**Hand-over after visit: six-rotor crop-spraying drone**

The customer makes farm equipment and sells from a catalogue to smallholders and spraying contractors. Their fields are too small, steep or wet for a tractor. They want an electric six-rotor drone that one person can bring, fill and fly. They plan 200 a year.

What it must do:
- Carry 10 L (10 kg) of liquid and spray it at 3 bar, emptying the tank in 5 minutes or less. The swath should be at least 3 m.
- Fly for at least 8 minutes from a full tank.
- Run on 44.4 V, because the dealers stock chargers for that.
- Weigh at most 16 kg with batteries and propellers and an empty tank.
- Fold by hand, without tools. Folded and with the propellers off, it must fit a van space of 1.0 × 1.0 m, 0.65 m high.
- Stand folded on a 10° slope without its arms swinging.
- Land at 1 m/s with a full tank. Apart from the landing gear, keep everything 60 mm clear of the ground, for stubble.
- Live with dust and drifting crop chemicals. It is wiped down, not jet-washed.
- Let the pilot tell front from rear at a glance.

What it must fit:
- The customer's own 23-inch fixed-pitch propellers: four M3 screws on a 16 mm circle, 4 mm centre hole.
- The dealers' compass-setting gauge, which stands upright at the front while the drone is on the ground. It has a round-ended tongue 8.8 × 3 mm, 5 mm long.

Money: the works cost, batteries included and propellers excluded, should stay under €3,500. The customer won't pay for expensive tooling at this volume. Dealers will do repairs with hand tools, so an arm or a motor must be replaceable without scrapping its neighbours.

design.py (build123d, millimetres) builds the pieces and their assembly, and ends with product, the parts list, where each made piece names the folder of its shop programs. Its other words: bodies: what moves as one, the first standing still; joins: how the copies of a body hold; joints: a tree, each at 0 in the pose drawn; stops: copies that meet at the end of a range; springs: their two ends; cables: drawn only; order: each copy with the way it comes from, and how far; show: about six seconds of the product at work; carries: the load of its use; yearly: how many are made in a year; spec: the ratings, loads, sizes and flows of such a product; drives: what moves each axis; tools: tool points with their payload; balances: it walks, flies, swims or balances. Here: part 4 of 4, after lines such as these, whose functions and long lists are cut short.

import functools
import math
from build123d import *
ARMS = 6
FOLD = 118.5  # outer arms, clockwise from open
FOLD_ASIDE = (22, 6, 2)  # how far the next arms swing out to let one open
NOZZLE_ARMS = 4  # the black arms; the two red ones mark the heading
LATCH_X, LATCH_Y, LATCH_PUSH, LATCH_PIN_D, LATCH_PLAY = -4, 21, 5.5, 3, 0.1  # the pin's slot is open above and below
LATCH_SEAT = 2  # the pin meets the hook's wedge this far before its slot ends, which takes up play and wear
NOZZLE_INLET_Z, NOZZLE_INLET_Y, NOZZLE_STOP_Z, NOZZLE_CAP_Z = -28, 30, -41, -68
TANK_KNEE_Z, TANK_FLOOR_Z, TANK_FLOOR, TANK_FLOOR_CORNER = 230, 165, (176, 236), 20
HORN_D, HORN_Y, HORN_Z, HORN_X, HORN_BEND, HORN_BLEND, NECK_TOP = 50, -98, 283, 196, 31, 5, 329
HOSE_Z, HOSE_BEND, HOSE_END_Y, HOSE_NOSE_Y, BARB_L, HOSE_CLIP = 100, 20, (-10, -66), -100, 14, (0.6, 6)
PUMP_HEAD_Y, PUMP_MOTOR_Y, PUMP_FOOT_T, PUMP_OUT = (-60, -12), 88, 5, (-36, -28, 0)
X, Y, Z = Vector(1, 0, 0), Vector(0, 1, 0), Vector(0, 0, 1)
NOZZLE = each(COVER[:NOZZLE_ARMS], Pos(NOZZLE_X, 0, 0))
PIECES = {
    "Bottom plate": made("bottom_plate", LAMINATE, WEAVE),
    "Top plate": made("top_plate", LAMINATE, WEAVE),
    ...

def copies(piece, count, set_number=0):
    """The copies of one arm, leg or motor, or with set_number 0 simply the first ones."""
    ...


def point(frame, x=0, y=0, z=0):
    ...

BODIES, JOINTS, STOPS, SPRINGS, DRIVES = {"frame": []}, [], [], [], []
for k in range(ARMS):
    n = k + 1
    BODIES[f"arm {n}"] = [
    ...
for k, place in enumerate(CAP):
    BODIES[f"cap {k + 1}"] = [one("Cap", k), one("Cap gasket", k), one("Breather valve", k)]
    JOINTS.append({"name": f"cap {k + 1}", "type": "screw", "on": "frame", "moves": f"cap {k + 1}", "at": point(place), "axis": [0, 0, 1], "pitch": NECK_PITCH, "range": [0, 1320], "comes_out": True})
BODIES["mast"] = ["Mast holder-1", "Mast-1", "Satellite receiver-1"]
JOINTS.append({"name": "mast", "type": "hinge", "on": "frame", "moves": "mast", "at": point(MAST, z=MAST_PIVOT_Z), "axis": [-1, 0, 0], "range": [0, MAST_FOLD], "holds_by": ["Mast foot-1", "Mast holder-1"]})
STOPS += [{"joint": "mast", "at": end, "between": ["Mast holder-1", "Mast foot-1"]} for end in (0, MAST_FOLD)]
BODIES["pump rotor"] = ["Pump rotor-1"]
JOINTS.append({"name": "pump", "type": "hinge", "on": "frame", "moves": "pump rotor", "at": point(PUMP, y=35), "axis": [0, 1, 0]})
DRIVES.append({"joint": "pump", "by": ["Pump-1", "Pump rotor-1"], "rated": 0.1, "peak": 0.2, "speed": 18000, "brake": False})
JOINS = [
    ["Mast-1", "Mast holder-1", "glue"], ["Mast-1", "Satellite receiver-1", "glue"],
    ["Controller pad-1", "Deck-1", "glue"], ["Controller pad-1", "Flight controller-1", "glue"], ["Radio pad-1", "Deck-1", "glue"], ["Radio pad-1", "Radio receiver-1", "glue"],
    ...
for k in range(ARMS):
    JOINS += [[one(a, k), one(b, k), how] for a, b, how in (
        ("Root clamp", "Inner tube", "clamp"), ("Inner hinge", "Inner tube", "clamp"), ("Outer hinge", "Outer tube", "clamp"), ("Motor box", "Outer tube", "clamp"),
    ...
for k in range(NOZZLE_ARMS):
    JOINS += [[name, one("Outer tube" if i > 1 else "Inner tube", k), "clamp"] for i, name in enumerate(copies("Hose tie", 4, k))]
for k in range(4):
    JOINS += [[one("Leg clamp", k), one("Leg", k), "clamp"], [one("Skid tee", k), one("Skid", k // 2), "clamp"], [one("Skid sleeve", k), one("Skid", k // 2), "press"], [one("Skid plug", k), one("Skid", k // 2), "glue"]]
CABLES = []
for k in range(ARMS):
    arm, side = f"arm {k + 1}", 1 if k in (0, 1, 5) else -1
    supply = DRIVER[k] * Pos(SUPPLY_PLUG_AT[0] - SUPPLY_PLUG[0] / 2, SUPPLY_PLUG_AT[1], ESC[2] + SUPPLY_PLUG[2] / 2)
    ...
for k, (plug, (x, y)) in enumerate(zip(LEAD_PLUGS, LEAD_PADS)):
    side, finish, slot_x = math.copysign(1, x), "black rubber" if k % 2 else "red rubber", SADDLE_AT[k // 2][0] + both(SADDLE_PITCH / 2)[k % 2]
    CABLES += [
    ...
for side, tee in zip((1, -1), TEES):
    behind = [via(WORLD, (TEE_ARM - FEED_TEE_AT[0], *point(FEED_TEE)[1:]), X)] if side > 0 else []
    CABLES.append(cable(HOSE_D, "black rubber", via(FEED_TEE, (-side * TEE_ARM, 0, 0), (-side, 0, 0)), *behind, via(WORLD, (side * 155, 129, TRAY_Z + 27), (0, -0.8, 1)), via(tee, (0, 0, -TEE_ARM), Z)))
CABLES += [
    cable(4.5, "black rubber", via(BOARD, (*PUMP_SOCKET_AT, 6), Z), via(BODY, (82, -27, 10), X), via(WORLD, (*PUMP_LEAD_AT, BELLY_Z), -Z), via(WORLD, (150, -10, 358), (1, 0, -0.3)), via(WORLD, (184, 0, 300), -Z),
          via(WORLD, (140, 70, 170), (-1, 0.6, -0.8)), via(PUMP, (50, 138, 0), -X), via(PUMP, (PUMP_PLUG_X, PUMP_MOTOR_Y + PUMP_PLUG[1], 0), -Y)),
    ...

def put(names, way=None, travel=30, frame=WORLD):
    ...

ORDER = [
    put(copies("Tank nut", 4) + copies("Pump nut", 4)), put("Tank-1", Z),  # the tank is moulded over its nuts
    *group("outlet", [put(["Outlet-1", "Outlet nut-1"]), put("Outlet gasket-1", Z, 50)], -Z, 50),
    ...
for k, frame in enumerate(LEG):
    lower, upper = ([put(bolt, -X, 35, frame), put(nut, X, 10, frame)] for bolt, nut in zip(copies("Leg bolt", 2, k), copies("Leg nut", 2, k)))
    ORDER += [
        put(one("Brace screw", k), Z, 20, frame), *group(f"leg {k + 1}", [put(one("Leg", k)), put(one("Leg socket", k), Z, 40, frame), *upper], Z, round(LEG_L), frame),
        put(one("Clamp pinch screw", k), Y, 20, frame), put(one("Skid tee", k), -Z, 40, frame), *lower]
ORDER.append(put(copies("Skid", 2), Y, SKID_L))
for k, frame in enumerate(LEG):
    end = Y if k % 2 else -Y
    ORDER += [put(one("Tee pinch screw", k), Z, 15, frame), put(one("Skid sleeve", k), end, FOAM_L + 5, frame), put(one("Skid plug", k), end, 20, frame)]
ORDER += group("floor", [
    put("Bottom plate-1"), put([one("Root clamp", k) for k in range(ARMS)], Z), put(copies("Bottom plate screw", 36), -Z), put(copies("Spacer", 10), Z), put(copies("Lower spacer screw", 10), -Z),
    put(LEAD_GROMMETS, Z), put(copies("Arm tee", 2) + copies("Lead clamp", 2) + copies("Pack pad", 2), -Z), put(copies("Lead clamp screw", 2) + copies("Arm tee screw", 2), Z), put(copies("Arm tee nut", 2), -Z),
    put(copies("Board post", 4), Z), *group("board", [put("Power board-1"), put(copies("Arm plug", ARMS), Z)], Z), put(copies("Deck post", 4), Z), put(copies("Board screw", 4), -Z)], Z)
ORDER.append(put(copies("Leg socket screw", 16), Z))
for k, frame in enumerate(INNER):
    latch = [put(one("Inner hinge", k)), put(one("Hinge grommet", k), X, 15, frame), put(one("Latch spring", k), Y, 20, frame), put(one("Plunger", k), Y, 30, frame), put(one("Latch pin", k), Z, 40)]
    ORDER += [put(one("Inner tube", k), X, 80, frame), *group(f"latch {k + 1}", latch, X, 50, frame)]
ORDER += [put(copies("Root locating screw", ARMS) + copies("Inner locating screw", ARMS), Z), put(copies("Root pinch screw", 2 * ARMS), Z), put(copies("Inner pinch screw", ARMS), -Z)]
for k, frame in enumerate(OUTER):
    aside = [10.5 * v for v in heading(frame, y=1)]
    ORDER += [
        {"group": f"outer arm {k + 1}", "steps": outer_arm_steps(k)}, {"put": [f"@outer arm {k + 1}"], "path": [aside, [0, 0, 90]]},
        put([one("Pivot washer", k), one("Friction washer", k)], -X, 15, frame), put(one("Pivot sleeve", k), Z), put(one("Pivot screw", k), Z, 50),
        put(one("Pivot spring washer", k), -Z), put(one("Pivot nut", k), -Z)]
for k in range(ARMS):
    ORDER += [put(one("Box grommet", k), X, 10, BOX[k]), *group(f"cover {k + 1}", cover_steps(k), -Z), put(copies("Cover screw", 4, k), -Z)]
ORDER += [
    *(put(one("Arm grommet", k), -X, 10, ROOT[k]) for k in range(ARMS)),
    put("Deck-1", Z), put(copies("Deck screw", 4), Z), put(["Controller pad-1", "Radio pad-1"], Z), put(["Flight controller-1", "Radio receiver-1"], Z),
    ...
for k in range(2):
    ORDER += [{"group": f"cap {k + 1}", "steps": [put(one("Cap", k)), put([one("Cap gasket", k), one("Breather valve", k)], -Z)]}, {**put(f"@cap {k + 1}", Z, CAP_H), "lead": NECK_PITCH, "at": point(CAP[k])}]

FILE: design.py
ORDER += [
    {"put": ["Feed hose-1"], "in_place": "threaded"}, {"put": copies("Hose tie", 4 * NOZZLE_ARMS), "in_place": "tied"},
    put(copies("Battery", 2), Y, 300), {"put": ["Battery strap-1"], "in_place": "tied"}, put(copies("Red battery plug", 2) + copies("Black battery plug", 2), -Y),
    put("Canopy-1", Z, 90), put(copies("Canopy screw", 4), Z)]


def every(joint, value):
    return {f"{joint} {k + 1}": value for k in range(ARMS)}


product = {
    "name": "Six-rotor crop sprayer, 10 L, side-folding",
    "yearly": 200,
    "pieces": PIECES,
    "bodies": BODIES,
    "joins": JOINS,
    "joints": JOINTS,
    "stops": STOPS,
    "springs": SPRINGS,
    "drives": DRIVES,
    "tools": [{"on": "Tank-1", "at": [0, 0, TANK_KNEE_Z], "payload_kg": 10}],
    "balances": True,
    "cables": CABLES,
    "order": ORDER,
    "show": [
        {"move": {**every("fold", FOLD_ASIDE[0]), **every("latch", LATCH_PUSH)}, "seconds": 0.8},
        {"move": every("fold", FOLD), "seconds": 1.8},
        {"move": every("latch", LATCH_SEAT), "seconds": 0.4},
        {"move": every("rotor", 720), "seconds": 1},
        {"move": {**every("rotor", 3600), "pump": 2880}, "seconds": 2.5, "steady": True}],
    "carries": [{"on": ["Tank-1"], "newtons": 98}],
    "spec": {"grams": 13600, "volts": 44.4, "loads": [{"in": "Tank-1", "bar": 0.05}], "flows": [
        # The tank breathes through its caps and stands on the pump's suction side; only the hoses and nozzles are under pressure.
        {"of": "water", "bar": 0.02, "in": [HORN_X, HORN_Y, NECK_TOP - 5], "out": [-2 * HOSE_BEND, PUMP_HEAD_Y[0], HOSE_Z], "bore": 5},
        *({"of": "water", "bar": 3, "in": point(p, -10, NOZZLE_INLET_Y, NOZZLE_INLET_Z), "out": point(p, z=NOZZLE_CAP_Z - 20), "bore": 1} for p in NOZZLE)]},
}
